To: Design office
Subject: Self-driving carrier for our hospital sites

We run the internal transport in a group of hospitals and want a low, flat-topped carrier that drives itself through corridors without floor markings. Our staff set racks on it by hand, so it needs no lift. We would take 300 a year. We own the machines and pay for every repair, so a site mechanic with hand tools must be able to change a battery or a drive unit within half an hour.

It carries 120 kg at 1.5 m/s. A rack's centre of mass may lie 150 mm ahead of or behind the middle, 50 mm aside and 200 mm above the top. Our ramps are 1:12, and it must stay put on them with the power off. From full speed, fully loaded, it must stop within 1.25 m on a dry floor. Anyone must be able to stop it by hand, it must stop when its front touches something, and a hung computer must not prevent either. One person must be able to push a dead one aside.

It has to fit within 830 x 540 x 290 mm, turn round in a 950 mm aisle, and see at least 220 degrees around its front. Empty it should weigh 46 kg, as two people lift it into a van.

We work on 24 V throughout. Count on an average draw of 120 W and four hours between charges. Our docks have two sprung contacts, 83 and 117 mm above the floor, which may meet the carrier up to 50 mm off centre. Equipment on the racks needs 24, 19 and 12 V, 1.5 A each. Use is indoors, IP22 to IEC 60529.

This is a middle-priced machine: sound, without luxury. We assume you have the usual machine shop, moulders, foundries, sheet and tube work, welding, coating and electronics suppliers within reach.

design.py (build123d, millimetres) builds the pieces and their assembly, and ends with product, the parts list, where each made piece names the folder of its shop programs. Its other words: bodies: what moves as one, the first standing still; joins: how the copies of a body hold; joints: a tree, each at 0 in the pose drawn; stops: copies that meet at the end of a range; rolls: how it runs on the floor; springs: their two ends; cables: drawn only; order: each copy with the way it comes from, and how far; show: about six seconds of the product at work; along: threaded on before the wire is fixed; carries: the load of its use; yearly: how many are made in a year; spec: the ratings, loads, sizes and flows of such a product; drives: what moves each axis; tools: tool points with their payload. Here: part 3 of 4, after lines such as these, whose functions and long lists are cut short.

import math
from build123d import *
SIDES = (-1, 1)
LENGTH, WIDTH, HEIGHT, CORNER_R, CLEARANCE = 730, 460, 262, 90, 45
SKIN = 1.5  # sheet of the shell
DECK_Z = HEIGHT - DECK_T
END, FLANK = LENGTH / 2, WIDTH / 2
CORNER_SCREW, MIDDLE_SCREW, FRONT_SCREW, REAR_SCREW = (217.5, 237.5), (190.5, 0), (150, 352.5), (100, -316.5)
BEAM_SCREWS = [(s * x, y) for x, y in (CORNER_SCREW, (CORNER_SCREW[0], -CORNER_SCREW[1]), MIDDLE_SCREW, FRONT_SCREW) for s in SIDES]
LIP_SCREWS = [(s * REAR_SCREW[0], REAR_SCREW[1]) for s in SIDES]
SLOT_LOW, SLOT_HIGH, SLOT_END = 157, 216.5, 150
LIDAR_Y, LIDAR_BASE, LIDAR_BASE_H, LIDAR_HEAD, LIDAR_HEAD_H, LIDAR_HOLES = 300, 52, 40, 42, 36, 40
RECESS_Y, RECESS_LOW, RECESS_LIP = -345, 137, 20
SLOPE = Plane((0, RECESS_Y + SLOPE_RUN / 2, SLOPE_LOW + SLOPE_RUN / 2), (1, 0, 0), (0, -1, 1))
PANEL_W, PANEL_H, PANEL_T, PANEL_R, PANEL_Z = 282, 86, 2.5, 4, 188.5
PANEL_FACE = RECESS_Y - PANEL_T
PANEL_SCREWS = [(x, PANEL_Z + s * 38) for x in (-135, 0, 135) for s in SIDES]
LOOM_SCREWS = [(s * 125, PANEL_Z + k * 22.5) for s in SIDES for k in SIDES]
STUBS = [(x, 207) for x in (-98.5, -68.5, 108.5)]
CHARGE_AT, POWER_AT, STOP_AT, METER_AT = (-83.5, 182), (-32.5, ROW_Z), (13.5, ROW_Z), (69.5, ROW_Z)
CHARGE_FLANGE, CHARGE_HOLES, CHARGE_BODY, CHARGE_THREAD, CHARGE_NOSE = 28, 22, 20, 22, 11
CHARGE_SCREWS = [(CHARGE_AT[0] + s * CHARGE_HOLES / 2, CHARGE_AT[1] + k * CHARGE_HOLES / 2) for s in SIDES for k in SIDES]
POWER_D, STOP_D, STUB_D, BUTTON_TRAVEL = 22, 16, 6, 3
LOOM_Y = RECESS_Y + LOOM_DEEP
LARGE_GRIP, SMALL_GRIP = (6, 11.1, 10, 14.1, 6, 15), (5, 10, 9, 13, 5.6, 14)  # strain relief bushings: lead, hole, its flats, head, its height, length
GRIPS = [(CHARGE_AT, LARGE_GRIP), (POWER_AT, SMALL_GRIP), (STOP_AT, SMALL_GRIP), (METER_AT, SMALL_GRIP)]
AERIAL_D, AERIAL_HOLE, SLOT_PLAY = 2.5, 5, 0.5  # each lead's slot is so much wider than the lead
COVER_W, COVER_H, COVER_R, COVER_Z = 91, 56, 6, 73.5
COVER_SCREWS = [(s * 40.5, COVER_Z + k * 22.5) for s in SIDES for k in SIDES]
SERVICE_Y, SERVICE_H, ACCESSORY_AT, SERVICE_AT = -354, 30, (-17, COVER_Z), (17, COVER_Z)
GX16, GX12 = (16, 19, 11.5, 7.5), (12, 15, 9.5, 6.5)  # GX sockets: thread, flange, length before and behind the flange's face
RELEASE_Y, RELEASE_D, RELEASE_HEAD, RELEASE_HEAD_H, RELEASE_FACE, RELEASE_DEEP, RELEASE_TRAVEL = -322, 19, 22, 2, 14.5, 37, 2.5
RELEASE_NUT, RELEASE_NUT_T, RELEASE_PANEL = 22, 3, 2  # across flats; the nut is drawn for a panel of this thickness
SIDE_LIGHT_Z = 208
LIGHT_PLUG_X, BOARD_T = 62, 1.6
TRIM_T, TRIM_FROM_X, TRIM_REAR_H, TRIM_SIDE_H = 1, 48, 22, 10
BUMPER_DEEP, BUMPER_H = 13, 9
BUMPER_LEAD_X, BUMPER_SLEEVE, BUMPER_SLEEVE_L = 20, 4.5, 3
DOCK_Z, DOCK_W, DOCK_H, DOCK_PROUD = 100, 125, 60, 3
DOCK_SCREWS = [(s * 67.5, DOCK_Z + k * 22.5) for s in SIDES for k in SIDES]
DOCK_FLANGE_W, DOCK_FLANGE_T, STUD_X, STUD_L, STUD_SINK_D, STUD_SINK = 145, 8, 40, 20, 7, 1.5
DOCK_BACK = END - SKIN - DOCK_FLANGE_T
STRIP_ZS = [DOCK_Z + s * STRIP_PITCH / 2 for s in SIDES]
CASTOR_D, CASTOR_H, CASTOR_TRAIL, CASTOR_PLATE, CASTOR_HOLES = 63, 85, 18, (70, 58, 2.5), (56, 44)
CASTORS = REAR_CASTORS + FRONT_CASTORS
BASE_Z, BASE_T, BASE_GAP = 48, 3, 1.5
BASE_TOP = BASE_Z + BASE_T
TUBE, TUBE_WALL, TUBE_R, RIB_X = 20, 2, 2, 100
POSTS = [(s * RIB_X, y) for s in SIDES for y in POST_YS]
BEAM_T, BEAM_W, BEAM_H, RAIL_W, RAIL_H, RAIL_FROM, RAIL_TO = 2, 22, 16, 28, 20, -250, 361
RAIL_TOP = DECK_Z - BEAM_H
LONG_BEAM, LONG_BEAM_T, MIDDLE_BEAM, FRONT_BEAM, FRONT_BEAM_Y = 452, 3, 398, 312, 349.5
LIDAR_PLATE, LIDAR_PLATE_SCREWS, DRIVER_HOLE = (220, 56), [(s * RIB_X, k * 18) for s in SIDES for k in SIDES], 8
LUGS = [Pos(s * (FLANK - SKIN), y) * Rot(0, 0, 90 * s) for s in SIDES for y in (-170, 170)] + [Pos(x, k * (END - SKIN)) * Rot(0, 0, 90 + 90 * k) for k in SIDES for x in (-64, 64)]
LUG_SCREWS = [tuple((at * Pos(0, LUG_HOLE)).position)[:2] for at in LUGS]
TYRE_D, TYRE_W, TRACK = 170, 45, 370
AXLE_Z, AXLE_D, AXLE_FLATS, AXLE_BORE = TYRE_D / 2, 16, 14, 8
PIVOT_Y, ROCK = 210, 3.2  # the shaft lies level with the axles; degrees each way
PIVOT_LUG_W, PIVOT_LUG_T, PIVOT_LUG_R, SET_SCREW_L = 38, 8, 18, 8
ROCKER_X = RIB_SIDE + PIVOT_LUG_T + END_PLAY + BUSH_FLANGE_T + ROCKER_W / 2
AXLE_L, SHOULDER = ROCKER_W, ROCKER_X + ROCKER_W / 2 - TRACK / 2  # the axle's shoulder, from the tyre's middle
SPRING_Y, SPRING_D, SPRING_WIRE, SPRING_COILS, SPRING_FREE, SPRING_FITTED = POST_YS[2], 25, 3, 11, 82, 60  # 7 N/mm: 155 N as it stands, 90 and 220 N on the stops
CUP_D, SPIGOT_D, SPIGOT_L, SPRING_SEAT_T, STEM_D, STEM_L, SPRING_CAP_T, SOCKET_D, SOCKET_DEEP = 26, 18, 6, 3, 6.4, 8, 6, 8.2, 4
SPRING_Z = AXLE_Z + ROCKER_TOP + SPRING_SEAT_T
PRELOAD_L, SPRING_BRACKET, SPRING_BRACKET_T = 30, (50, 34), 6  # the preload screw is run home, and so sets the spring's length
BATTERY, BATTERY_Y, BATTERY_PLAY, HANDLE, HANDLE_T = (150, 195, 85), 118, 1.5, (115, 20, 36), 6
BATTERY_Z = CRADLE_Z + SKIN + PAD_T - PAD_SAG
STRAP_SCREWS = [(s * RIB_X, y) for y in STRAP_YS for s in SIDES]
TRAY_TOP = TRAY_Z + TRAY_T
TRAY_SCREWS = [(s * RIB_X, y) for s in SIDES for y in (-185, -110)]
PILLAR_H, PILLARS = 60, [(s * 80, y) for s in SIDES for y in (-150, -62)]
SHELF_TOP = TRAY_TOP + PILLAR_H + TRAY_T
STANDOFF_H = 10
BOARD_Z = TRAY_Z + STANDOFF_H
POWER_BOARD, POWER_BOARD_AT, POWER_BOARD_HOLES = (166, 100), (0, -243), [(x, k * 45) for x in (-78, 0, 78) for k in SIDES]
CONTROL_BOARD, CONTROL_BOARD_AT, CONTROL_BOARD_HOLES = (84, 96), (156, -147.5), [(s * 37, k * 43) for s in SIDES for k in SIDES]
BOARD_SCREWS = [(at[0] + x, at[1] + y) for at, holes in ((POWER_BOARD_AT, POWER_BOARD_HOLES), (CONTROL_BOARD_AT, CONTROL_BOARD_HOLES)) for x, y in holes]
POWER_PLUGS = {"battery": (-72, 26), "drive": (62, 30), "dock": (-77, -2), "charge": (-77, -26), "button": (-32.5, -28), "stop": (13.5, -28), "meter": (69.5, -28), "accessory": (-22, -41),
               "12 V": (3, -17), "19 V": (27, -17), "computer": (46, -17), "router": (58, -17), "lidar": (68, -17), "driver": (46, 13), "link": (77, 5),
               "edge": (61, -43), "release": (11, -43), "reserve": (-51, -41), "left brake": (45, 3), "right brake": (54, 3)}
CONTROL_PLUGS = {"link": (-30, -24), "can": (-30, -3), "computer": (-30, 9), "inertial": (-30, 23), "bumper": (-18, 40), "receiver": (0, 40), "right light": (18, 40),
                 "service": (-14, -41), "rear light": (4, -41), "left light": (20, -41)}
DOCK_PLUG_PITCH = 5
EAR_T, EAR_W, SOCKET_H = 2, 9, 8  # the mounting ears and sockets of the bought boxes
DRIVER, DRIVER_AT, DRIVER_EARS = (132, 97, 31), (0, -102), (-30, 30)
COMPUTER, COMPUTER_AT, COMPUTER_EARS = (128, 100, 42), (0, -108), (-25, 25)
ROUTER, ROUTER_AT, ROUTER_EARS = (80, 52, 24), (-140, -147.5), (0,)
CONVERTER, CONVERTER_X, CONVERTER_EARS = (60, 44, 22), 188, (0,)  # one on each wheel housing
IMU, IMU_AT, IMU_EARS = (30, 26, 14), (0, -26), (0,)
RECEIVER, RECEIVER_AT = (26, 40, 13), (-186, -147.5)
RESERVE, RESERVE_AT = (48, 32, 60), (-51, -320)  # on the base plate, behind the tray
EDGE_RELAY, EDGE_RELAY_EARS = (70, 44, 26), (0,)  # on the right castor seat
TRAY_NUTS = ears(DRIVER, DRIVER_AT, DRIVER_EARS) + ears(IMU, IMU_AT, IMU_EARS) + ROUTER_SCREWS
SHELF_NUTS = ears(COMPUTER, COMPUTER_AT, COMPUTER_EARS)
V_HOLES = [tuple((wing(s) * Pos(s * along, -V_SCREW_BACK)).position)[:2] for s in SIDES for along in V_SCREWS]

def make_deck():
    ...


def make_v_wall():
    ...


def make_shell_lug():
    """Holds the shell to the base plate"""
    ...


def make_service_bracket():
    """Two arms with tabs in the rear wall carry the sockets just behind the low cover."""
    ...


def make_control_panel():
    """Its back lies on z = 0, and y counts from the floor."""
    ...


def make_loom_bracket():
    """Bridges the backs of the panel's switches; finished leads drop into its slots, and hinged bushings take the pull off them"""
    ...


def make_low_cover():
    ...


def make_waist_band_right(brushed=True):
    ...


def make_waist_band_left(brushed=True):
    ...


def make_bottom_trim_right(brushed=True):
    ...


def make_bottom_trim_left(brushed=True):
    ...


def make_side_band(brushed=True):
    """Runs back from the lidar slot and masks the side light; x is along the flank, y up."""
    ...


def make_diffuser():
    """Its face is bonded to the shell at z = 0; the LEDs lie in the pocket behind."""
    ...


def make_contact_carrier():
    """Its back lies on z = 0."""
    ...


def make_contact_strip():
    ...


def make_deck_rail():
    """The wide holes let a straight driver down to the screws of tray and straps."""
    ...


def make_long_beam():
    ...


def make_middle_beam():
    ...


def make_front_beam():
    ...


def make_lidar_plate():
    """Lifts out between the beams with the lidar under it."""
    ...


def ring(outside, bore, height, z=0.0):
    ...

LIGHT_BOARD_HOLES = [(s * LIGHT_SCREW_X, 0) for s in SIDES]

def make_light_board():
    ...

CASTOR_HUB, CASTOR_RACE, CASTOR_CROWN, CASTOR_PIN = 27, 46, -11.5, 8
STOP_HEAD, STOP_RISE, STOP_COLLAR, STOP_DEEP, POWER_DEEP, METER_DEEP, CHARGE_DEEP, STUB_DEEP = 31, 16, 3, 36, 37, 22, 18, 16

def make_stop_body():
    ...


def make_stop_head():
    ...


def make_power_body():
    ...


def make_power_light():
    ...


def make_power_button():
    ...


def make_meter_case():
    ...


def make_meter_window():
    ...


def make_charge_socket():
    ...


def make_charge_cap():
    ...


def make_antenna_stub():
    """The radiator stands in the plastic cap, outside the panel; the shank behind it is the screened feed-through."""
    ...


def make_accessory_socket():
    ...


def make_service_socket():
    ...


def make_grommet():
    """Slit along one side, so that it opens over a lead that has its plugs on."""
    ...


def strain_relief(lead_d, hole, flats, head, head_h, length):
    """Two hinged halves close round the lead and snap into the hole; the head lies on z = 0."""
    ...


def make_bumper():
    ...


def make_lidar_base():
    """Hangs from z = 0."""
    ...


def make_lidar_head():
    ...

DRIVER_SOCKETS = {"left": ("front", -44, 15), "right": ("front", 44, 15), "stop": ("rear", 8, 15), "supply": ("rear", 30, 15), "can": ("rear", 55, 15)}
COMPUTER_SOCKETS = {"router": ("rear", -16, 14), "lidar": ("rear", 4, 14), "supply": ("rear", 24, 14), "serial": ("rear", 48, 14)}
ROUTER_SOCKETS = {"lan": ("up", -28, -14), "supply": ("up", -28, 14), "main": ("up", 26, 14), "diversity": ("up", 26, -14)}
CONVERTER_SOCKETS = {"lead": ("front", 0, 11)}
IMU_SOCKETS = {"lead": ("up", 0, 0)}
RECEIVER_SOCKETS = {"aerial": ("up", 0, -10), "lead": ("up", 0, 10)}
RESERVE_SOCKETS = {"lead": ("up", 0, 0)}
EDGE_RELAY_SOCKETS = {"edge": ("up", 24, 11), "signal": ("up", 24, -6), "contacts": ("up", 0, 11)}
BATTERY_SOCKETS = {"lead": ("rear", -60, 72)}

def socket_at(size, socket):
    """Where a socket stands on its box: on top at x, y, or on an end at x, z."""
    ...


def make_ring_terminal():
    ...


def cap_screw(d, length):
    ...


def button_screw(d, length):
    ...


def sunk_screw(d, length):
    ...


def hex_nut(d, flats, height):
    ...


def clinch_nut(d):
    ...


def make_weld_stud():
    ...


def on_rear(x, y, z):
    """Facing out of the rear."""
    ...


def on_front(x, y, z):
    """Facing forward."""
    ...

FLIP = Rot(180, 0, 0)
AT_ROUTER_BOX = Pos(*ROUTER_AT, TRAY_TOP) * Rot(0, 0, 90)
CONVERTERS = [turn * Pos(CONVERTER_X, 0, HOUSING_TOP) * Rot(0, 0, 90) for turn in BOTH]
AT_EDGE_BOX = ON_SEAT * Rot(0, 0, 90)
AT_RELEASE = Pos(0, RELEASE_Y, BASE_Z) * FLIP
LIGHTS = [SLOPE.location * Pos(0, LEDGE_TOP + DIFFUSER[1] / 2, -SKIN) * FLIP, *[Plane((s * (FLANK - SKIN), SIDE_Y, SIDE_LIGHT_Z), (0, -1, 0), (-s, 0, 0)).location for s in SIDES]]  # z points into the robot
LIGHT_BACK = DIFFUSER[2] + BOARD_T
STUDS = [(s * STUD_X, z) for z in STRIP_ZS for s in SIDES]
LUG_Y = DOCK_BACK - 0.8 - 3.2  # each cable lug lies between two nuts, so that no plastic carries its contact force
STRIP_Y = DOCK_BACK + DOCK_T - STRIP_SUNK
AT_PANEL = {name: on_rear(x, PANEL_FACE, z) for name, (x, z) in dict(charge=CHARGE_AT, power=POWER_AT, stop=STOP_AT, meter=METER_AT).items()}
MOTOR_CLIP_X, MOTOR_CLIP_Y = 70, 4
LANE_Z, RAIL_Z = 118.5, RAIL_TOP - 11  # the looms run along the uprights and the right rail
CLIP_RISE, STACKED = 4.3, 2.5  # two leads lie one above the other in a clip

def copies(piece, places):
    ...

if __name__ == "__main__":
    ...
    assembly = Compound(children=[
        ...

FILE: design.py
        *copies(make_shell_lug(), [Pos(0, 0, BASE_TOP) * at for at in LUGS]),  # Shell lug
        Location() * make_service_bracket(),  # Service bracket-1
        *copies(button_screw(4, 8), [Pos(x, y, BASE_Z) * FLIP for x, y in LUG_SCREWS]),  # Shell screw
        *copies(clinch_nut(3), [Pos(x, y, SLOT_LOW - SKIN) * FLIP for x, y in V_HOLES]),  # V wall nut
        Pos(0, 0, SLOT_LOW) * make_v_wall(),  # V wall-1
        *copies(button_screw(3, 8), [Pos(x, y, SLOT_LOW + SKIN) for x, y in V_HOLES]),  # V wall screw
        Location() * make_waist_band_left(),  # Waist band left-1
        Location() * make_waist_band_right(),  # Waist band right-1
        Location() * make_bottom_trim_left(),  # Bottom trim left-1
        Location() * make_bottom_trim_right(),  # Bottom trim right-1
        *copies(make_side_band(), [Plane.YZ.offset(s * (FLANK + TRIM_T / 2)).location for s in SIDES]),  # Side band
        Pos(0, 0, CLEARANCE) * make_bumper(),  # Bumper-1
        *copies(make_diffuser(), LIGHTS),  # Diffuser
        *copies(make_light_board(), [at * Pos(0, 0, LIGHT_BACK) * FLIP for at in LIGHTS]),  # Light board
        *copies(button_screw(2.5, 8), [at * Pos(x, y, LIGHT_BACK) for at in LIGHTS for x, y in LIGHT_BOARD_HOLES]),  # Light screw

        on_front(0, DOCK_BACK, DOCK_Z) * make_contact_carrier(),  # Contact carrier-1
        *copies(make_contact_strip(), [on_front(0, STRIP_Y, z) for z in STRIP_ZS]),  # Contact strip
        *copies(make_weld_stud(), [on_rear(x, STRIP_Y, z) for x, z in STUDS]),  # Contact stud
        *copies(ring(9, 4.3, 0.8), [on_rear(x, DOCK_BACK, z) for x, z in STUDS]),  # Contact washer
        *copies(make_ring_terminal(), [on_rear(x, LUG_Y, z) for x, z in STUDS[::2]]),  # Ring terminal
        *copies(hex_nut(4, 7, 3.2), [on_rear(x, DOCK_BACK - 0.8, z) for x, z in STUDS] + [on_rear(x, LUG_Y - 0.8, z) for x, z in STUDS[::2]]),  # Contact nut
        *copies(button_screw(3, 8), [on_front(x, END, z) for x, z in DOCK_SCREWS]),  # Dock screw

        on_rear(ACCESSORY_AT[0], SERVICE_Y + SKIN, COVER_Z) * make_accessory_socket(),  # Accessory socket-1
        on_rear(ACCESSORY_AT[0], SERVICE_Y, COVER_Z) * hex_nut(GX16[0], 18, 2),  # Accessory socket nut-1
        on_rear(SERVICE_AT[0], SERVICE_Y + SKIN, COVER_Z) * make_service_socket(),  # Service socket-1
        on_rear(SERVICE_AT[0], SERVICE_Y, COVER_Z) * hex_nut(GX12[0], 14, 2),  # Service socket nut-1
        on_rear(0, -END, 0) * make_low_cover(),  # Low cover-1
        *copies(clinch_nut(3), [on_front(x, RECESS_Y + SKIN, z) for x, z in PANEL_SCREWS] + [on_front(x, SKIN - END, z) for x, z in COVER_SCREWS]),  # Panel nut
        *copies(sunk_screw(3, 6), [on_rear(x, PANEL_FACE, z) for x, z in PANEL_SCREWS + LOOM_SCREWS] + [on_rear(x, -END - PANEL_T, z) for x, z in COVER_SCREWS]),  # Panel screw

        on_rear(0, RECESS_Y, 0) * make_control_panel(),  # Control panel-1
        Pos(0, RECESS_Y, 0) * make_loom_bracket(),  # Loom bracket-1
        *copies(clinch_nut(3), [on_front(x, RECESS_Y + SKIN, z) for x, z in LOOM_SCREWS]),  # Loom bracket nut
        *copies(strain_relief(*LARGE_GRIP), [on_front(x, LOOM_Y, z) for (x, z), size in GRIPS if size == LARGE_GRIP]),  # Large strain relief
        *copies(strain_relief(*SMALL_GRIP), [on_front(x, LOOM_Y, z) for (x, z), size in GRIPS if size == SMALL_GRIP]),  # Small strain relief
        *copies(make_grommet(), [on_front(x, LOOM_Y, z) for x, z in STUBS]),  # Antenna grommet
        AT_PANEL["stop"] * make_stop_body(),  # Stop button body-1
        AT_PANEL["stop"] * make_stop_head(),  # Stop button head-1
        AT_PANEL["stop"] * Pos(0, 0, -PANEL_T - 4) * hex_nut(STOP_D, 19, 4),  # Stop button nut-1
        AT_PANEL["power"] * make_power_body(),  # Power button body-1
        AT_PANEL["power"] * make_power_light(),  # Power button light ring-1
        AT_PANEL["power"] * make_power_button(),  # Power button-1
        AT_PANEL["power"] * Pos(0, 0, -PANEL_T - 3) * hex_nut(POWER_D, 25, 3),  # Power button nut-1
        AT_PANEL["meter"] * make_meter_case(),  # Meter case-1
        AT_PANEL["meter"] * make_meter_window(),  # Meter window-1
        AT_PANEL["charge"] * make_charge_socket(),  # Charging socket-1
        AT_PANEL["charge"] * make_charge_cap(),  # Charging socket cap-1
        *copies(button_screw(2.5, 8), [on_rear(x, PANEL_FACE - 2, z) for x, z in CHARGE_SCREWS]),  # Socket screw
        *copies(make_antenna_stub(), [on_rear(x, PANEL_FACE, z) for x, z in STUBS]),  # Antenna stub
        *copies(hex_nut(STUB_D, 8, 2), [on_front(x, RECESS_Y, z) for x, z in STUBS]),  # Antenna nut

        *copies(make_deck_rail(), [Pos(s * RIB_X, 0, RAIL_TOP) for s in SIDES]),  # Deck rail
        *copies(make_long_beam(), [Pos(0, k * CORNER_SCREW[1], DECK_Z) for k in SIDES]),  # Long beam
        Pos(0, MIDDLE_SCREW[1], DECK_Z) * make_middle_beam(),  # Middle beam-1
        Pos(0, FRONT_BEAM_Y, DECK_Z) * make_front_beam(),  # Front beam-1

        Pos(0, LIDAR_Y, RAIL_TOP) * make_lidar_plate(),  # Lidar plate-1
        Pos(0, LIDAR_Y, RAIL_TOP) * make_lidar_base(),  # Lidar base-1
        Pos(0, LIDAR_Y, RAIL_TOP) * make_lidar_head(),  # Lidar head-1
        *copies(cap_screw(3, 8), [Pos(s * LIDAR_HOLES / 2, LIDAR_Y + k * LIDAR_HOLES / 2, RAIL_TOP + BEAM_T) for s in SIDES for k in SIDES]),  # Lidar screw
        *copies(clinch_nut(4), [Pos(x, LIDAR_Y + y, RAIL_TOP - BEAM_T) * FLIP for x, y in LIDAR_PLATE_SCREWS]),  # Lidar plate nut
        *copies(button_screw(4, 8), [Pos(x, LIDAR_Y + y, RAIL_TOP + BEAM_T) for x, y in LIDAR_PLATE_SCREWS]),  # Lidar plate screw
        *copies(cap_screw(6, 10), [Pos(x, y, RAIL_TOP) for x, y in POSTS]),  # Rail screw
        *copies(clinch_nut(4), [Pos(x, y, DECK_Z - (LONG_BEAM_T if abs(y) == CORNER_SCREW[1] else BEAM_T)) * FLIP for x, y in BEAM_SCREWS] + [Pos(x, y, DECK_Z - SKIN) * FLIP for x, y in LIP_SCREWS]),  # Deck nut
        Pos(0, 0, DECK_Z) * make_deck(),  # Deck-1
        *copies(sunk_screw(4, 12), [Pos(x, y, HEIGHT) for x, y in BEAM_SCREWS + LIP_SCREWS]),  # Deck screw
    ])


# ---------------------------------------------------------------- cables
# Battery rail, 24 V: pack (30 A, 60 A for 10 s) > 6 mm2 lead > XT60 > three fuses: drives 30 A, electronics 15 A, charging 10 A. It carries 24 A at most for good, and 38 A at the drives' peak.
# Charging socket and dock strips (a 5 A charger, 2.5 mm2) each feed the charging fuse through a blocking diode: they are never live from the pack, and charge a robot that is flat or off.
#   The control board reads both, and doesn't drive while the socket has voltage.
# Switched rail, 24 V, 12 A at most: the main relay, whose coil the power button closes. It feeds both converters (5 A each), the accessory socket (3 A), and meter, stop circuit, edge relay, driver logic and brakes (3 A).
# Drive rail, 24 V, 12 A rated, 26 A peak: two relays in series > XT60 > 4 mm2 lead > servo driver. All three relays switch 30 A at 30 V DC.
#   The first closes alone and charges the driver through 47 ohms; the second then bridges that resistor. The control board reads the voltage behind each, and doesn't start if one has welded.
# Stop circuit, two channels, each through one NC contact of the stop button and one contact of the edge relay, which watches the bumper and its 8k2 end resistor. No chip lies in it.
#   Channel A feeds the first drive relay's coil, the driver's enable and, over the brake relay, both brakes. Channel B feeds the coils of the second drive relay and the brake relay, and an input of the control board.
#   The control board closes the coils to ground only while its program keeps two watchdogs triggered: a hung chip drops drives and brakes within 0.1 s.
#   Button, bumper, watchdog, power-off or a blown fuse lets the springs close the brakes: 2 x 9 N m give 212 N, 1.5 times what holds 172 kg on a 1:12 ramp (140 N).
#   From 1.5 m/s a laden stop takes 0.92 m at a friction of 0.6, and up to 1.1 m at 0.45 with the payload behind.
#   Where the inertial unit reads over 1 degree of slope the speed is held to 0.5 m/s: down 1:12 the stop then takes 0.3 m at most at 0.6, and 0.65 m at 0.45.
#   Lidar, handset and software stops first brake with the motors, by 9 N m a wheel at most; then the control board drops the relays. After any stop it waits for a new command.
# Brake release, 24 V, 1 A: charging rail > resettable fuse > release button > the brake relay's rest contact > both brakes. It needs neither main relay, stop circuit, control board nor driver.
#   Fingers that pull on the rear edge hold the button, and the brakes close again when they let go. With a flat pack, the reserve pack feeds it.
#   The reserve pack has as many cells in series as the battery, and charges from the charging rail through a diode and a resistor. Rail and reserve pack each feed the button through a diode of their own.
# 19 V, 5 A: converter > computer (1.1 A); accessory socket (fuse 2 A). 12 V, 5 A: converter > lidar and router (0.6 A, fuse 2 A); control board (0.4 A, fuse 1 A) > lights (fuse 0.5 A); accessory socket (fuse 2 A).
#   Each accessory rail has its own return pin, and its fuse resets itself. Plugs of the power board that carry different voltages differ in kind or number of pins.
# Each hub motor (6 A rated, 13 A peak from the rail) and its encoder: one channel of the servo driver, by one hybrid lead through the axle. The brake's pair (0.5 A) leaves that lead's plug for the power board.
# Control board: CAN to the driver, RS-232 to the computer and the service socket, 5 V and serial to inertial unit and receiver, an input for the edge relay's signal contact, switches for the three lights and the drive relays' coils.
#   Its plugs are alike only where their pins are alike.
# Computer: Ethernet to lidar and router. Two antenna stubs go to the router, the third to the receiver.

def lead(d, finish, *corners):
    """A cable through these corners, each rounded to a little over three diameters."""
    corners = [Vector(c) for c in corners]
    ways = [(b - a).normalized() for a, b in zip(corners, corners[1:])]
    through = [(corners[0], ways[0])]
    for corner, a, b in zip(corners[1:], ways, ways[1:]):
        setback = 3.2 * d * math.tan(math.radians(a.get_angle(b)) / 2)
        through += [(corner - a * setback, a), (corner + b * setback, b)]
    return {"d": d, "finish": finish, "through": [["frame", [round(v, 2) for v in p], [round(v, 4) for v in way]] for p, way in [*through, (corners[-1], ways[-1])]]}


def plug(board_at, plugs, name):
    return Vector(board_at[0] + plugs[name][0], board_at[1] + plugs[name][1], BOARD_Z + BOARD_T + 1)


def mouth(size, at, socket):
    return (at * socket_at(size, socket) * Pos(0, 0, SOCKET_H)).position


def moved(point, x=None, y=None, z=None):
    return Vector(point.X if x is None else x, point.Y if y is None else y, point.Z if z is None else z)


def arch(a, z, b, *between):
    """Up from a to the height z, along through these places in plan, and down to b."""
    return [a, moved(a, z=z), *[(x, y, z) for x, y in between], moved(b, z=z), b]


def panel_lead(grip, finish, fitting, name):
    """Straight through its bushing, then down to its plug on the power board."""
    d, head_h = grip[0], grip[4]
    return lead(d, finish, BEHIND_PANEL[fitting], moved(BEHIND_PANEL[fitting], y=LOOM_Y + head_h + 4.5 * d), POWER[name] + (0, 0, 30), POWER[name])


POWER = {name: plug(POWER_BOARD_AT, POWER_PLUGS, name) for name in POWER_PLUGS}
CONTROL = {name: plug(CONTROL_BOARD_AT, CONTROL_PLUGS, name) for name in CONTROL_PLUGS}
AT_DRIVER = {name: mouth(DRIVER, Pos(*DRIVER_AT, TRAY_TOP), s) for name, s in DRIVER_SOCKETS.items()}
AT_COMPUTER = {name: mouth(COMPUTER, Pos(*COMPUTER_AT, SHELF_TOP), s) for name, s in COMPUTER_SOCKETS.items()}
AT_ROUTER = {name: mouth(ROUTER, AT_ROUTER_BOX, s) for name, s in ROUTER_SOCKETS.items()}
AT_RECEIVER = {name: mouth(RECEIVER, Pos(*RECEIVER_AT, TRAY_TOP), s) for name, s in RECEIVER_SOCKETS.items()}
AT_EDGE_RELAY = {name: mouth(EDGE_RELAY, AT_EDGE_BOX, s) for name, s in EDGE_RELAY_SOCKETS.items()}
AT_CONVERTERS = [mouth(CONVERTER, at, CONVERTER_SOCKETS["lead"]) for at in CONVERTERS]
AT_IMU = mouth(IMU, Pos(*IMU_AT, TRAY_TOP), IMU_SOCKETS["lead"])
AT_RESERVE = mouth(RESERVE, Pos(*RESERVE_AT, BASE_TOP), RESERVE_SOCKETS["lead"])
AT_BATTERY = mouth(BATTERY, Pos(0, BATTERY_Y, BATTERY_Z), BATTERY_SOCKETS["lead"])
AT_LIDAR = [Vector(s * 10, LIDAR_Y - LIDAR_BASE / 2 - SOCKET_H, RAIL_Z) for s in SIDES]
AT_LIGHTS = [(at * Pos(LIGHT_PLUG_X, 0, LIGHT_BACK + 1)).position for at in LIGHTS]
AT_SERVICE = [Vector(x, SERVICE_Y + SKIN + series[3] + 4.5, z) for (x, z), series in ((ACCESSORY_AT, GX16), (SERVICE_AT, GX12))]
AT_STUBS = [Vector(x, PANEL_FACE + STUB_DEEP, z) for x, z in STUBS]
BEHIND_PANEL = {name: (AT_PANEL[name] * Pos(0, 0, -deep)).position for name, deep in dict(charge=CHARGE_DEEP, power=POWER_DEEP, stop=STOP_DEEP, meter=METER_DEEP).items()}
RED, DARK, SIGNAL, NETWORK = "red plastic", "black rubber", "grey plastic", "blue plastic"
SHELF_LANE, CROSS_LANE, RISER_Y, LOOP_Y, OUTER_LANE, MOTOR_PLUG_L = 70, 240, -313, -184, 120, 28  # where the looms run
SIDE_LANE, RAIL_LANE = RIB_X - TUBE / 2 - CLIP_RISE, RIB_X - RAIL_W / 2 - CLIP_RISE
UPPER_Z, LOWER_Z = RAIL_Z + STACKED, RAIL_Z - STACKED
AERIAL_Z, CONVERTER_TURN = STUBS[0][1], -238
EDGE_LANE_Z, BRAKE_LANE_Z = 143, 122

cables = [
    # power
    lead(8, RED, AT_BATTERY, moved(AT_BATTERY, y=-22), moved(AT_BATTERY, POWER["battery"].X, -50), moved(POWER["battery"], z=AT_BATTERY.Z), POWER["battery"]),
    lead(6, RED, AT_DRIVER["supply"], *arch(moved(AT_DRIVER["supply"], y=-179), 130, POWER["drive"])),
    lead(4, "yellow plastic", AT_DRIVER["stop"], *arch(moved(AT_DRIVER["stop"], y=-173), 120, POWER["driver"])),
    panel_lead(LARGE_GRIP, RED, "charge", "charge"),
    *[lead(3.5, finish, (18.3 - STUD_X, LUG_Y - 2, z), (-8, LUG_Y - 2, z), (-8, 325, z), (-8, 265, lane), (-8, CROSS_LANE, lane), (-SIDE_LANE, CROSS_LANE, lane), (-SIDE_LANE, 5, lane),
           (-SHELF_LANE, -20, lane), (-SHELF_LANE, -165, lane), (POWER["dock"].X - 5, -190, lane), moved(POWER["dock"] + (0, pin, 0), z=lane), POWER["dock"] + (0, pin, 0))
      for finish, z, lane, pin in ((DARK, STRIP_ZS[0], LANE_Z - STACKED, DOCK_PLUG_PITCH / 2), (RED, STRIP_ZS[1], LANE_Z + STACKED, -DOCK_PLUG_PITCH / 2))],
    *[lead(5, RED, start, moved(start, x=s * OUTER_LANE), moved(start, s * OUTER_LANE, CONVERTER_TURN), moved(start, end.X, CONVERTER_TURN), moved(end, z=140), end)
      for s, start, end in zip(SIDES, AT_CONVERTERS, (POWER["12 V"], POWER["19 V"]))],
    lead(4, DARK, POWER["computer"], moved(POWER["computer"], z=AT_COMPUTER["supply"].Z), moved(AT_COMPUTER["supply"], y=-200), AT_COMPUTER["supply"]),
    lead(3, DARK, *arch(POWER["router"], 140, AT_ROUTER["supply"], (POWER["router"].X, -240), (AT_ROUTER["supply"].X, -240))),
    lead(4, DARK, POWER["lidar"], POWER["lidar"] + (0, 0, 30), (RAIL_LANE, -210, UPPER_Z), (RAIL_LANE, 232, UPPER_Z), moved(AT_LIDAR[1], y=232), AT_LIDAR[1]),
    lead(4.5, DARK, AT_SERVICE[0], *arch(moved(AT_SERVICE[0], y=RISER_Y), 128, POWER["accessory"])),
    # control panel
    panel_lead(SMALL_GRIP, DARK, "power", "button"),
    panel_lead(SMALL_GRIP, "yellow plastic", "stop", "stop"),
    panel_lead(SMALL_GRIP, DARK, "meter", "meter"),
    # bumper, edge relay and brakes
    lead(3, SIGNAL, (BUMPER_LEAD_X, END - BUMPER_SLEEVE_L, CLEARANCE + BUMPER_H / 2), (BUMPER_LEAD_X, 349, CLEARANCE + BUMPER_H / 2),
         *[(x, y, LANE_Z) for x, y in ((BUMPER_LEAD_X, 349), (BUMPER_LEAD_X, CROSS_LANE), (SIDE_LANE, CROSS_LANE), (SIDE_LANE, 5), (SHELF_LANE, -20), (SHELF_LANE, -105), (RIB_X, -105))],
         moved(AT_EDGE_RELAY["edge"], y=-130, z=EDGE_LANE_Z), moved(AT_EDGE_RELAY["edge"], z=EDGE_LANE_Z), AT_EDGE_RELAY["edge"]),
    lead(5, "yellow plastic", *arch(AT_EDGE_RELAY["contacts"], EDGE_LANE_Z, POWER["edge"])),
    lead(3, SIGNAL, *arch(AT_EDGE_RELAY["signal"], EDGE_LANE_Z, CONTROL["bumper"])),
    lead(3, "yellow plastic", *arch((AT_RELEASE * Pos(0, 0, -RELEASE_DEEP)).position, 110, POWER["release"])),
    lead(3, RED, *arch(AT_RESERVE, 132, POWER["reserve"])),
    *[lead(3, "yellow plastic", *arch(AT_DRIVER[side] + (0, 2, 0), BRAKE_LANE_Z, POWER[f"{side} brake"], (AT_DRIVER[side].X, -185), *turn)) for side, turn in (("left", ()), ("right", [(POWER["right brake"].X, -215)]))],
    # signals
    lead(5, SIGNAL, *arch(POWER["link"], 135, CONTROL["link"], (CONTROL["link"].X, POWER["link"].Y))),
    lead(4, SIGNAL, AT_DRIVER["can"], *arch(moved(AT_DRIVER["can"], y=-173), 118, CONTROL["can"])),
    lead(4, SIGNAL, AT_COMPUTER["serial"], moved(AT_COMPUTER["serial"], y=LOOP_Y), moved(AT_COMPUTER["serial"], CONTROL["computer"].X, LOOP_Y), moved(CONTROL["computer"], z=AT_COMPUTER["serial"].Z), CONTROL["computer"]),
    lead(4, SIGNAL, AT_SERVICE[1], *arch(moved(AT_SERVICE[1], y=RISER_Y), 125, CONTROL["service"], (CONTROL["service"].X, RISER_Y))),
    lead(3, SIGNAL, *arch(AT_IMU, 113, CONTROL["inertial"], (AT_IMU.X, CONTROL["inertial"].Y))),
    lead(4, SIGNAL, *arch(AT_RECEIVER["lead"], 186, CONTROL["receiver"], (AT_RECEIVER["lead"].X, CONTROL["receiver"].Y))),
    # lights
    lead(3, DARK, AT_LIGHTS[0], AT_LIGHTS[0] + (0, 13, -13), moved(AT_LIGHTS[0] + (0, 0, -13), y=-275), moved(AT_LIGHTS[0] + (0, 0, -13), CONTROL["rear light"].X, -275), moved(CONTROL["rear light"], z=190), CONTROL["rear light"]),
    lead(3, DARK, AT_LIGHTS[1], moved(AT_LIGHTS[1], x=-190), (-190, -196, 214), (CONTROL["rear light"].X - 30, -196, 214), moved(CONTROL["left light"], z=214), CONTROL["left light"]),
    lead(3, DARK, AT_LIGHTS[2], moved(AT_LIGHTS[2], x=CONTROL["right light"].X), moved(CONTROL["right light"], z=SIDE_LIGHT_Z), CONTROL["right light"]),
    # network and antennas
    lead(5, NETWORK, AT_COMPUTER["router"], moved(AT_COMPUTER["router"], y=LOOP_Y), moved(AT_ROUTER["lan"], z=AT_COMPUTER["router"].Z), AT_ROUTER["lan"]),
    lead(5, NETWORK, AT_COMPUTER["lidar"], moved(AT_COMPUTER["lidar"], y=LOOP_Y), moved(AT_COMPUTER["lidar"], y=LOOP_Y, z=LOWER_Z), (RAIL_LANE, LOOP_Y, LOWER_Z), (RAIL_LANE, 222, LOWER_Z), moved(AT_LIDAR[0], y=222), AT_LIDAR[0]),
    *[lead(AERIAL_D, DARK, stub, moved(stub, y=turn), (end.X, turn, AERIAL_Z), moved(end, z=AERIAL_Z), end)
      for stub, turn, end in zip(AT_STUBS, (-276, -266, -256), (AT_RECEIVER["aerial"], AT_ROUTER["main"], AT_ROUTER["diversity"]))],
    # each motor's lead runs free from the axle to its clip, in a bend that follows the rocker, and on to its plug
    *[{"d": 7, "finish": DARK, "through": [[f"{side} rocker", [s * (TRACK / 2 + SHOULDER - AXLE_L), 0, AXLE_Z], [-s, 0, 0]],
                                           *[["frame", [s * (MOTOR_CLIP_X + x), MOTOR_CLIP_Y, AT_DRIVER[side].Z], [-s, 0, 0]] for x in (4, -4)],
                                           *[["frame", list(AT_DRIVER[side] + (0, y, 0)), [0, -1, 0]] for y in (MOTOR_PLUG_L, 0)]]}
      for s, side in zip(SIDES, ("left", "right"))],
    # the tether of the charging socket's cap
    {"d": 1.5, "finish": DARK, "through": [["frame", list((AT_PANEL["charge"] * Pos(*p)).position), way] for p, way in (((2, 0.5, 14.2), [1, 0, 0.35]), ((18, 4, 12), [1, 0.3, -0.1]), ((23.5, -3, 8), [0, 0.4, -1]),
                                                                                                                       ((19, -9, 4), [-1, 0.3, 0]), ((13.5, -5, 2.8), [-1, 0, 0.8]))]},
]

# ---------------------------------------------------------------- the product

def named(piece, first, last=None):
    """The names of copies 1 to first, or first to last."""
    return [f"{piece}-{k}" for k in (range(first, last + 1) if last else range(1, first + 1))]


def made(name, material, finish):
    return {name: {"folder": name.lower().replace(" ", "_"), "material": material, "finish": finish}}


def part(unit, material, finish, grams, *threads):
    return {"bought": unit, "material": material, "finish": finish, "grams": grams, **({"threads": list(threads)} if threads else {})}


def thread(male, d, pitch, z0, z1, x=0, y=0):
    return {"male": male, "d": d, "pitch": pitch, "from": [x, y, z0], "to": [x, y, z1]}


def put(names, way=None, travel=40):
    return {"put": [names] if isinstance(names, str) else names, **({"from": way, "travel": travel} if way else {})}


def group(name, *steps):
    return {"group": name, "steps": list(steps)}


def joined(how, host, names):
    return [[name, host, how] for name in names]


ABOVE, BELOW, AHEAD, BEHIND = [0, 0, 1], [0, 0, -1], [0, 1, 0], [0, -1, 0]
GREY, BLACK, FRAME_GREY = "#c9ccd3 paint", "#1c1c1c paint", "dark grey paint"
STEEL, SHEET_ALUMINIUM, ALUMINIUM = "mild steel S235", "aluminium 5052-H32", "aluminium 6061-T6"
HUB_MOTOR = "servo hub motor 24 V 150 W, 170 x 45 tyre, 6.5 N m rated, 13 N m peak, 4096-line encoder, spring-applied twin-disc brake 9 N m 12 W, IP54"
CASTOR = "swivel castor, top plate 70 x 58, 63 x 23 polyurethane, 120 kg"
STOP_BUTTON = "emergency stop button 16 mm, 31 mm low head, twist release, 2 NC, 3 A"
POWER_BUTTON = "metal power switch for a 22 mm hole, latching, 5 A, red light ring 24 V"
METER = "battery meter 24 V, LED bar and digits, snap-in 55 x 26"
CHARGE_SOCKET = "flanged circular socket 20 mm, 2 pins, 20 A, with tethered cap"
ACCESSORY_SOCKET = "keyed round panel socket for a 16 mm hole, 6 female contacts, 5 A"
SERVICE_SOCKET = "keyed round panel socket for a 12 mm hole, 3 female contacts, 5 A"
BATTERY_PACK = "lithium-ion battery pack 24 V 25 Ah, 30 A, 60 A peak, with protection board, thermistor and carrying handle"
RELEASE_BUTTON = "panel push button 19 mm, momentary, flush, 5 A"
ANTENNA = "stub antenna 2.4 GHz on a bulkhead with nut"
LIDAR = "2D lidar 270 degrees, 12 V 3 W, Ethernet"

MOTOR_FIXED = {"Motor axle": ("steel C45", "steel", 248), "Motor stator": ("electrical steel M400-50A", "dark grey steel", 900), "Motor winding": ("copper", "copper", 370),
               "Encoder reader": ("PA6", "black plastic", 8), "Inboard bearing inner ring": ("bearing steel 100Cr6", "steel", 13), "Outboard bearing inner ring": ("bearing steel 100Cr6", "steel", 10),
               "Brake magnet": (STEEL, "zinc steel", 593), "Brake armature": (STEEL, "blackened steel", 115), "Brake middle plate": (STEEL, "blackened steel", 78)}
MOTOR_TURNING = {"Motor rotor": (STEEL, "blackened steel", 510), "Motor magnets": ("neodymium", "nickel", 200), "Motor inner cover": ("aluminium A380", "black paint", 190),
                 "Motor outer cover": ("aluminium A380", "black paint", 188), "Encoder ring": ("ferrite", "dark grey", 16), "Motor seal": ("rubber NBR", "black rubber", 4),
                 "Inboard bearing outer ring": ("bearing steel 100Cr6", "steel", 23), "Outboard bearing outer ring": ("bearing steel 100Cr6", "steel", 20), "Tyre": ("rubber NR", "black rubber", 360)}
# Every screw into metal is set with medium threadlocker.
FASTENERS = {"Castor screw": "ISO7380 M6x10", "Shaft set screw": f"ISO4026 M4x{SET_SCREW_L}", "Shaft screw": "ISO7380 M8x16", "Mount screw": "ISO4762 M6x20", "Clamp screw": "ISO4762 M5x20",
          "Preload screw": f"ISO4762 M8x{PRELOAD_L}", "Edge relay screw": "ISO7380 M4x8", "Converter nut": "CLINCH M4", "Converter screw": "ISO7380 M4x8",
          "Pillar screw": "ISO7380 M4x8", "Unit screw": "ISO7380 M4x8", "Board screw": "ISO7380 M3x8", "Tray screw": "ISO7380 M4x16", "Strap screw": "ISO7380 M4x16",
          "Shell screw": "ISO7380 M4x8", "V wall screw": "ISO7380 M3x8", "Light screw": "ISO7380 M2.5x8", "Lidar screw": "ISO4762 M3x8", "Rail screw": "ISO4762 M6x10",
          "Tray nut": "CLINCH M4", "Deck nut": "CLINCH M4", "Panel nut": "CLINCH M3", "Board standoff": f"STANDOFF M3x{STANDOFF_H}",
          "V wall nut": "CLINCH M3", "Loom bracket nut": "CLINCH M3", "Lidar plate nut": "CLINCH M4", "Lidar plate screw": "ISO7380 M4x8",
          "Contact washer": "ISO7089 M4", "Contact nut": "ISO4032 M4", "Panel screw": "ISO10642 M3x6", "Dock screw": "ISO7380 M3x8", "Socket screw": "ISO7380 M2.5x8"}

pieces = {}
for names, material, finish in [
    (["Base plate", "Castor seat", "Rib", "Upright", "Upright cap", "Pivot lug", "Stop fork", "Spring bracket", "Wheel housing", "Battery cradle", "Battery strap", "Deck rail", "Long beam", "Middle beam", "Front beam", "Lidar plate"], STEEL, FRAME_GREY),
    (["Deck", "Shell wall", "Slot floor", "Slot roof", "Side facet", "Recess back", "Light ledge", "Recess cheek", "Shell lug", "Service bracket"], SHEET_ALUMINIUM, GREY),
    (["Control panel", "Low cover"], SHEET_ALUMINIUM, GREY),
    (["V wall"], SHEET_ALUMINIUM, BLACK),
    (["Waist band left", "Waist band right", "Bottom trim left", "Bottom trim right", "Side band"], SHEET_ALUMINIUM, BLACK),
    (["Loom bracket", "Castor mount"], STEEL, "zinc steel"),
    (["Clamp plate"], "structural steel S355", "zinc steel"),
    (["Tray", "Shelf"], SHEET_ALUMINIUM, "aluminium"),
    (["Rocker"], ALUMINIUM, "aluminium"),
    (["Cross shaft"], "hardened shaft steel", "chrome"),
    (["Rocker spring"], "spring steel", "zinc steel"),
    (["Contact carrier", "Spring seat", "Spring cap"], "acetal (POM)", "black plastic"),
    (["Contact strip"], "brass C260", "brass"),
    (["Stop pad"], "rubber", "black rubber"),
    (["Battery pad"], "foam", "black foam"),
    (["Diffuser"], "acrylic", "#19f0f5 plastic"),
    (["Power board", "Control board", "Light board"], "FR4", "green plastic"),
]:
    for name in names:
        pieces |= made(name, material, finish)
pieces |= {name: {"bought": size} for name, size in FASTENERS.items()}
pieces |= {"Deck screw": {"bought": "ISO10642 M4x12", "finish": "zinc steel"}}
pieces |= {name: part(HUB_MOTOR, *data) for name, data in (MOTOR_FIXED | MOTOR_TURNING).items()}
pieces |= {
    "Brake disc": part(HUB_MOTOR, "phenolic laminate", "dark grey", 16),
    "Castor plate": part(CASTOR, "zinc steel", "zinc steel", 125),
    "Castor fork": part(CASTOR, "zinc steel", "zinc steel", 150),
    "Castor wheel": part(CASTOR, "polyurethane", "#2a2a2a plastic", 85),
    "Bush": part("flanged composite bush 20 x 23 x 16.5, flange 30", "mild steel strip with sintered bronze and PTFE lining", "tin-plated steel", 15.8),
    "Shaft washer": part("large or penny washer M8, 30 x 1.5, zinc steel", "zinc steel", "zinc steel", 7.7),
    "Shelf pillar": part("brass spacer pillar 60 long, 7 across flats, tapped M4 at both ends", "brass C360", "brass", 18, thread(False, 4, 0.7, 0, 10), thread(False, 4, 0.7, PILLAR_H - 10, PILLAR_H)),
    "Servo driver": part("two-channel servo driver 24 V, 2 x 15 A rated, CAN, brake chopper, separate logic supply, enable input", "aluminium", "black paint", 430),
    "Inertial unit": part("inertial measuring unit, 6 axes, 5 V 0.2 W, serial", "aluminium", "red paint", 25),
    "Converter 12 V": part("DC-DC converter 24 V to 12 V, 5 A, potted", "aluminium", "aluminium", 110),
    "Converter 19 V": part("DC-DC converter 24 V to 19 V, 5 A, potted", "aluminium", "aluminium", 110),
    "Computer": part("fanless industrial computer 19 V 20 W, 2 x Ethernet, RS-232", "aluminium", "dark grey paint", 750),
    "Router": part("industrial Wi-Fi router 12 V 4 W", "steel", "blue paint", 180),
    "Handset receiver": part("radio control receiver 2.4 GHz, 5 V 0.3 W, S.BUS", "ABS", "black plastic", 15),
    "Edge relay": part("safety relay for an 8k2 sensing edge, 24 V 2 W, two monitored channels, 2 safety contacts 4 A, 1 signal contact", "PC", "yellow plastic", 90),
    "Battery": part(BATTERY_PACK, "ABS", "blue plastic", 5000),
    "Reserve pack": part("lithium-ion reserve pack 24 V 0.6 Ah, 2 A, 48 x 32 x 60, with protection board", "ABS", "blue plastic", 150),
    "Bumper": part("pressure-sensitive safety edge 13 x 9, self-adhesive, with 8k2 end resistor", "rubber EPDM", "black rubber", 75),
    "Contact stud": part(f"weld stud M4 x {STUD_L}, ISO 13918 PT, brass", "brass C260", "brass", 1.9, thread(True, 4, 0.7, 2, STUD_L)),
    "Ring terminal": part("insulated cable lug for an M4 stud, 2.5 mm2", "copper, tinned", "tin", 0.8),
    "Accessory socket": part(ACCESSORY_SOCKET, "zinc alloy, nickel plated", "nickel", 11.5, thread(True, GX16[0], 1, 0, GX16[2])),
    "Accessory socket nut": part(ACCESSORY_SOCKET, "brass, nickel plated", "nickel", 1.4, thread(False, GX16[0], 1, 0, 2)),
    "Service socket": part(SERVICE_SOCKET, "zinc alloy, nickel plated", "nickel", 6.1, thread(True, GX12[0], 1, 0, GX12[2])),
    "Service socket nut": part(SERVICE_SOCKET, "brass, nickel plated", "nickel", 1, thread(False, GX12[0], 1, 0, 2)),
    "Large strain relief": part("strain relief bushing, hole 11.1 x 10, round cord 6", "PA6", "black plastic", 1.2),
    "Small strain relief": part("strain relief bushing, hole 10 x 9, round cord 5", "PA6", "black plastic", 1),
    "Antenna grommet": part("slit rubber grommet for a 5 mm hole, 5 x 3, 1.5 mm panel", "rubber", "black rubber", 0.2) | {"flexible": True},
    "Rivet nut": part("blind rivet nut M4, flat head, sheet 0.5-3, steel", "zinc steel", "zinc steel", 1.4, thread(False, 4, 0.7, -5.5, -10)),
    "Motor lead clip": part("self-adhesive stand-off snap clip for a 7 mm lead", "PA6", "white plastic", 1.5),
    "Loom clip": part("self-adhesive side-entry snap clip for a 10 mm bundle", "PA6", "white plastic", 0.8),
    "Stop button body": part(STOP_BUTTON, "PA6", "black plastic", 10, thread(True, STOP_D, 1, -12, 0)),
    "Stop button head": part(STOP_BUTTON, "PA6", "#b01c20 plastic", 7),
    "Stop button nut": part(STOP_BUTTON, "PA6", "grey plastic", 1, thread(False, STOP_D, 1, 0, 4)),
    "Power button body": part(POWER_BUTTON, "stainless steel 304", "stainless steel", 28, thread(True, POWER_D, 1, -16, 0)),
    "Power button light ring": part(POWER_BUTTON, "PC", "#ff1414 plastic", 0.2),
    "Power button": part(POWER_BUTTON, "stainless steel 304", "stainless steel", 3),
    "Power button nut": part(POWER_BUTTON, "nickel brass", "nickel", 5, thread(False, POWER_D, 1, 0, 3)),
    "Release button body": part(RELEASE_BUTTON, "stainless steel 304", "stainless steel", 21.6, thread(True, RELEASE_D, 1, -16, 0)),
    "Release button": part(RELEASE_BUTTON, "stainless steel 304", "stainless steel", 3.6),
    "Release button nut": part(RELEASE_BUTTON, "nickel brass", "nickel", 4.2, thread(False, RELEASE_D, 1, -RELEASE_PANEL, -RELEASE_PANEL - RELEASE_NUT_T)),
    "Meter case": part(METER, "ABS", "black plastic", 22),
    "Meter window": part(METER, "PC", "#3a0606 plastic", 1),
    "Charging socket": part(CHARGE_SOCKET, "zinc alloy", "dark grey paint", 30, thread(True, CHARGE_THREAD, 1, 2, CHARGE_NOSE)),
    "Charging socket cap": part(CHARGE_SOCKET, "PA6", "black plastic", 3, thread(False, CHARGE_THREAD, 1, 4, CHARGE_NOSE)),
    "Antenna stub": part(ANTENNA, "ABS", "#d5d8de plastic", 7, thread(True, STUB_D, 0.75, -STUB_DEEP, 0)),
    "Antenna nut": part(ANTENNA, "brass C360", "brass", 0.5, thread(False, STUB_D, 0.75, 0, 2)),
    "Lidar base": part(LIDAR, "aluminium", "black paint", 130, *[thread(False, 3, 0.5, 0, -7, s * LIDAR_HOLES / 2, k * LIDAR_HOLES / 2) for s in SIDES for k in SIDES]),
    "Lidar head": part(LIDAR, "PC", "#26262b plastic", 35),
}

bodies, joints, stops, drives, springs, joins, rocker_steps, motor_steps = {"frame": ["Base plate-1"]}, [], [], [], [], [], [], []
for n, (s, side) in enumerate(zip(SIDES, ("left", "right")), 1):
    pair = lambda piece: named(piece, 2 * n - 1, 2 * n)
    four = lambda piece, skip=0: named(piece, 4 * n - 3 + skip, 4 * n + skip)
    fixed, turning = [f"{p}-{n}" for p in MOTOR_FIXED], [f"{p}-{n}" for p in MOTOR_TURNING] + pair("Brake disc")
    bodies[f"{side} rocker"] = [f"Rocker-{n}", *pair("Bush"), *pair("Stop pad"), f"Spring seat-{n}", f"Clamp plate-{n}", *four("Clamp screw"), *fixed,
                                f"Castor mount-{n}", *pair("Mount screw"), f"Castor plate-{n + 2}", *four("Castor screw", 8)]
    bodies[f"{side} wheel"] = turning
    joints += [{"name": f"{side} rocker", "type": "hinge", "on": "frame", "moves": f"{side} rocker", "at": [s * ROCKER_X, PIVOT_Y, AXLE_Z], "axis": [1, 0, 0], "range": [-ROCK, ROCK]},
               {"name": f"{side} wheel", "type": "hinge", "on": f"{side} rocker", "moves": f"{side} wheel", "at": [s * TRACK / 2, 0, AXLE_Z], "axis": [-1, 0, 0]}]
    stops += [{"joint": f"{side} rocker", "at": at, "between": [pad, f"Stop fork-{n}"]} for at, pad in zip((ROCK, -ROCK), pair("Stop pad"))]
    drives += [{"joint": f"{side} wheel", "by": [f"Motor stator-{n}", f"Motor magnets-{n}"], "rated": 6.5, "peak": 13, "speed": 1011, "brake": True}]  # 1.5 m/s
    springs += [{"copy": f"Rocker spring-{n}", "from": [f"{side} rocker", [s * ROCKER_X, SPRING_Y, SPRING_Z]], "to": ["frame", [s * ROCKER_X, SPRING_Y, SPRING_Z + SPRING_FITTED]]}]
    joins += joined("press", f"Rocker-{n}", pair("Bush")) + joined("glue", f"Rocker-{n}", pair("Stop pad"))
    rocker_steps += [
        group(f"{side} rocker", put(f"Rocker-{n}"), put(f"Bush-{2 * n - 1}", [-1, 0, 0]), put(f"Bush-{2 * n}", [1, 0, 0]),
              put([f"Stop pad-{2 * n - 1}", f"Castor mount-{n}"], BELOW), put([f"Stop pad-{2 * n}", f"Spring seat-{n}", *pair("Mount screw")], ABOVE)),
        put(f"@{side} rocker", AHEAD, 430)]  # tail first, under the spring bracket and into the fork
    motor_steps += [put(fixed + turning, BELOW, 140), put(f"Clamp plate-{n}", BELOW), put(four("Clamp screw"), BELOW, 60)]
for n, ((x, y), carrier) in enumerate(zip(CASTORS, ("frame", "frame", "left rocker", "right rocker")), 1):
    bodies |= {f"castor fork {n}": [f"Castor fork-{n}"], f"castor wheel {n}": [f"Castor wheel-{n}"]}
    joints += [{"name": f"castor swivel {n}", "type": "hinge", "on": carrier, "moves": f"castor fork {n}", "at": [x, y, CASTOR_H + CASTOR_CROWN], "axis": ABOVE},
               {"name": f"castor wheel {n}", "type": "hinge", "on": f"castor fork {n}", "moves": f"castor wheel {n}", "at": [x, y + CASTOR_TRAIL, CASTOR_D / 2], "axis": [-1, 0, 0]}]
for name, copy, (x, z) in (("stop button", "Stop button head-1", STOP_AT), ("power button", "Power button-1", POWER_AT)):
    bodies[name] = [copy]
    joints += [{"name": name, "type": "slide", "on": "frame", "moves": name, "at": [x, PANEL_FACE, z], "axis": AHEAD, "range": [0, BUTTON_TRAVEL]}]
bodies["release button"] = ["Release button-1"]
joints += [{"name": "release button", "type": "slide", "on": "frame", "moves": "release button", "at": [0, RELEASE_Y, BASE_Z - RELEASE_HEAD_H], "axis": ABOVE, "range": [0, RELEASE_TRAVEL]}]

# The frame and the deck frame are MIG welded, the shell is TIG welded and ground flush; the studs are capacitor-discharge welded.
# Each rib is stitch welded to the base plate along both sides, to a castor seat at its rear end and to a pivot lug: the ribs carry the payload, not the plate.
# A fixture holds the uprights, their caps and the spring brackets.
joins += joined("weld", "Base plate-1", [*[f"{piece}-{n}" for piece in ("Castor seat", "Rib", "Pivot lug", "Stop fork", "Wheel housing") for n in (1, 2)], "Battery cradle-1"])
joins += [[f"Rib-{n}", f"{piece}-{n}", "weld"] for n in (1, 2) for piece in ("Castor seat", "Pivot lug", "Stop fork")]
joins += joined("weld", "Rib-1", named("Upright", 4)) + joined("weld", "Rib-2", named("Upright", 5, 8))
joins += [[cap, post, "weld"] for cap, post in zip(named("Upright cap", 8), named("Upright", 8))]
joins += [["Stop fork-1", "Upright-2", "weld"], ["Stop fork-2", "Upright-6", "weld"], ["Spring bracket-1", "Upright-3", "weld"], ["Spring bracket-2", "Upright-7", "weld"]]
LEAD_GRIPS = ["Large strain relief-1", *named("Small strain relief", 3), *named("Antenna grommet", 3)]
CROSS_PIECES = [*named("Long beam", 2), "Middle beam-1", "Front beam-1"]
joins += [[beam, rail, "weld"] for beam in CROSS_PIECES for rail in named("Deck rail", 2)]
joins += joined("weld", "Shell wall-1", ["Slot floor-1", "Slot roof-1", "Recess back-1", "Service bracket-1", *named("Side facet", 2), *named("Recess cheek", 2), *named("Shell lug", 8)])
joins += joined("weld", "Recess back-1", named("Recess cheek", 2) + named("Light ledge", 2))
joins += joined("weld", "Contact strip-1", named("Contact stud", 2)) + joined("weld", "Contact strip-2", named("Contact stud", 3, 4))
# Trims, bumper, pads, clips, receiver and reserve pack are bonded with acrylic foam tape; the diffusers are bedded in clear sealant all round each field, the rear one on its ledges too. Neither is drawn
joins += joined("glue", "Shell wall-1", ["Waist band left-1", "Waist band right-1", "Bottom trim left-1", "Bottom trim right-1", "Bumper-1", *named("Side band", 2), *named("Diffuser", 2, 3)])
joins += joined("glue", "Diffuser-1", ["Recess back-1", *named("Light ledge", 2)])
joins += [["Handset receiver-1", "Tray-1", "glue"], ["Reserve pack-1", "Base plate-1", "glue"], ["Battery pad-3", "Battery strap-1", "glue"], ["Battery pad-4", "Battery strap-2", "glue"], ["Meter case-1", "Control panel-1", "snap"]]
joins += [["Meter window-1", "Meter case-1", "glue"], ["Power button light ring-1", "Power button body-1", "press"]]  # both come fixed in their bought units
joins += joined("glue", "Battery cradle-1", named("Battery pad", 2)) + joined("snap", "Loom bracket-1", LEAD_GRIPS)
joins += joined("glue", "Tray-1", named("Motor lead clip", 2)) + joined("glue", "Deck rail-2", named("Loom clip", 5, 7))
joins += [[clip, f"Upright-{k}", "glue"] for clip, k in zip(named("Loom clip", 4), (3, 4, 7, 8))]
ON_TRAY, ON_SHELF = len(TRAY_NUTS), len(TRAY_NUTS) + len(SHELF_NUTS)
joins += [[nut, f"Rib-{1 if x < 0 else 2}", "crimp"] for nut, (x, y) in zip(named("Rivet nut", 8), TRAY_SCREWS + STRAP_SCREWS)]
joins += joined("press", "Wheel housing-1", named("Converter nut", 2)) + joined("press", "Wheel housing-2", named("Converter nut", 3, 4))
joins += joined("press", "Slot floor-1", named("V wall nut", 4)) + joined("press", "Loom bracket-1", named("Loom bracket nut", 4))
joins += joined("press", "Deck rail-1", named("Lidar plate nut", 2)) + joined("press", "Deck rail-2", named("Lidar plate nut", 3, 4))
joins += joined("press", "Tray-1", named("Tray nut", ON_TRAY) + named("Board standoff", len(BOARD_SCREWS))) + joined("press", "Shelf-1", named("Tray nut", ON_TRAY + 1, ON_SHELF))
joins += joined("press", "Recess back-1", named("Panel nut", 6) + named("Deck nut", 9, 10)) + joined("press", "Shell wall-1", named("Panel nut", 7, 10))
joins += [[nut, beam, "press"] for k, beam in enumerate(("Long beam-2", "Long beam-1", "Middle beam-1", "Front beam-1")) for nut in named("Deck nut", 2 * k + 1, 2 * k + 2)]

light_steps = []
for n, at in enumerate(LIGHTS, 1):
    inward = list(Plane(at).z_dir)
    light_steps += [group(f"light {n}", put(f"Diffuser-{n}"), put(f"Light board-{n}", inward), put(named("Light screw", 2 * n - 1, 2 * n), inward)), put(f"@light {n}", inward, 30)]

order = [
    put("Base plate-1"), put(named("Castor seat", 2) + named("Pivot lug", 2) + named("Stop fork", 2), ABOVE, 90), put(named("Rib", 2), ABOVE, 90), put(named("Upright", 8), ABOVE, 90), put(named("Upright cap", 8), ABOVE),
    *[put(f"Spring bracket-{n}", [s, 0, 0]) for n, s in enumerate(SIDES, 1)],
    put(["Battery cradle-1", *named("Wheel housing", 2)], ABOVE, 200), put(named("Rivet nut", 8), ABOVE), put(named("Converter nut", 4), BELOW, 150),
    put(["Release button body-1", "Release button-1"], BELOW), put("Release button nut-1", ABOVE),
    *rocker_steps, put("Cross shaft-1", [1, 0, 0], 400), *[put(f"{piece}-{n}", [s, 0, 0], 90) for piece in ("Shaft washer", "Shaft screw") for n, s in enumerate(SIDES, 1)], put(named("Shaft set screw", 2), ABOVE),
    *[put([f"Castor {p}-{n}" for p in ("plate", "fork", "wheel")], BELOW, 60) for n in range(1, 5)], put(named("Castor screw", 16), BELOW, 90),
    *motor_steps,
    # With the rockers hanging on their lower stops, the springs go in free; the preload screws then squeeze them.
    *[{"put": named(piece, 2), "path": [[0, 0, SPIGOT_L + 1], [0, 50, 0], [0, 0, 140]]} for piece in ("Rocker spring", "Spring cap")], put(named("Preload screw", 2), ABOVE),
    put(["Converter 12 V-1", "Converter 19 V-1", "Edge relay-1", "Reserve pack-1"], ABOVE), put(named("Converter screw", 4) + named("Edge relay screw", 2), ABOVE),
    group("electronics",
          put("Tray-1"), put(named("Tray nut", ON_TRAY) + named("Board standoff", len(BOARD_SCREWS)), BELOW),
          put(["Servo driver-1", "Inertial unit-1", "Router-1", "Handset receiver-1", "Power board-1", "Control board-1", *named("Motor lead clip", 2)], ABOVE),
          put(named("Unit screw", ON_TRAY) + named("Board screw", len(BOARD_SCREWS)), ABOVE), put(named("Shelf pillar", 4), ABOVE), put(named("Pillar screw", 4), BELOW),
          group("computer shelf", put("Shelf-1"), put(named("Tray nut", ON_TRAY + 1, ON_SHELF), BELOW), put("Computer-1", ABOVE), put(named("Unit screw", ON_TRAY + 1, ON_SHELF), ABOVE, 60)),
          put("@computer shelf", ABOVE), put(named("Pillar screw", 5, 8), ABOVE, 60)),
    put("@electronics", ABOVE, 220), put(named("Tray screw", 4), ABOVE, 200),
    put(named("Loom clip", 2), [1, 0, 0], 20), put(named("Loom clip", 3, 4), [-1, 0, 0], 20),
    put(named("Battery pad", 2), ABOVE, 200), put("Battery-1", ABOVE, 200),
    *[step for n in (1, 2) for step in (group(f"strap {n}", put(f"Battery strap-{n}"), put(f"Battery pad-{n + 2}", BELOW, 130)), put(f"@strap {n}", ABOVE, 200))], put(named("Strap screw", 4), ABOVE, 200),
    group("shell",
          put("Shell wall-1"), put("Service bracket-1", AHEAD), put(named("Shell lug", 8), BELOW), put("Slot floor-1", ABOVE, 20), {"put": ["Slot roof-1"], "path": [[0, -5, 0], [0, 0, 60]]},
          group("recess", put("Recess back-1"), put(named("Panel nut", 6), AHEAD), put(named("Deck nut", 9, 10), BELOW), put(named("Light ledge", 2), list(-SLOPE.z_dir))), put("@recess", ABOVE, 140),
          put(named("Recess cheek", 2), ABOVE, 140), put(named("Side facet", 2), ABOVE), put(named("Panel nut", 7, 10), AHEAD, 10), put(named("V wall nut", 4), BELOW, 10),
          put("V wall-1", BEHIND, 140), put(named("V wall screw", 4), ABOVE, 110), *light_steps,
          group("dock",
                put("Contact carrier-1"),
                *[step for n in (1, 2) for step in (group(f"strip {n}", put(f"Contact strip-{n}"), put(named("Contact stud", 2 * n - 1, 2 * n), BEHIND)), put(f"@strip {n}", AHEAD))],
                put(named("Contact washer", 4), BEHIND), put(named("Contact nut", 4), BEHIND), put(named("Ring terminal", 2), BEHIND), put(named("Contact nut", 5, 6), BEHIND)),
          put("@dock", BEHIND), put(named("Dock screw", 4), AHEAD), put(["Accessory socket-1", "Service socket-1"], AHEAD), put(["Accessory socket nut-1", "Service socket nut-1"], BEHIND),
          put("Bumper-1", AHEAD, 120), put(["Waist band left-1", "Bottom trim left-1"], [-1, -1, 0]), put(["Waist band right-1", "Bottom trim right-1"], [1, -1, 0]), put("Side band-1", [-1, 0, 0]), put("Side band-2", [1, 0, 0])),
    put("@shell", ABOVE, 260), put(named("Shell screw", 8), BELOW),
    group("panel",
          put("Control panel-1"), put(["Stop button body-1", "Stop button head-1"], BEHIND, 50), put(["Power button body-1", "Power button light ring-1", "Power button-1"], BEHIND, 50),
          put(["Meter case-1", "Meter window-1"], BEHIND), put("Charging socket-1", BEHIND), put(named("Socket screw", 4), BEHIND), put("Charging socket cap-1", BEHIND), put(named("Antenna stub", 3), BEHIND),
          put(["Stop button nut-1", "Power button nut-1", *named("Antenna nut", 3)], AHEAD),
          group("loom bracket", put("Loom bracket-1"), put(named("Loom bracket nut", 4), AHEAD, 10)),
          put("@loom bracket", AHEAD), put(named("Panel screw", 7, 10), BEHIND), put(LEAD_GRIPS, AHEAD)),
    put("@panel", BEHIND, 100), put(named("Panel screw", 6), BEHIND),
    group("deck frame", put("Long beam-1"), put(named("Deck rail", 2), BELOW), put(CROSS_PIECES[1:], ABOVE), put(named("Deck nut", 8) + named("Lidar plate nut", 4), BELOW), put(named("Loom clip", 5, 7), [-1, 0, 0], 20)),
    put("@deck frame", ABOVE, 110), put(named("Rail screw", 8), ABOVE),
    group("lidar", put("Lidar plate-1"), put(["Lidar base-1", "Lidar head-1"], BELOW), put(named("Lidar screw", 4), ABOVE)), put("@lidar", ABOVE, 110), put(named("Lidar plate screw", 4), ABOVE),
    put("Deck-1", ABOVE), put(named("Deck screw", 10), ABOVE), put("Low cover-1", BEHIND), put(named("Panel screw", 11, 14), BEHIND),
]

swivelled = lambda angle: {f"castor swivel {n}": math.copysign(angle, x) for n, (x, y) in enumerate(CASTORS, 1)}
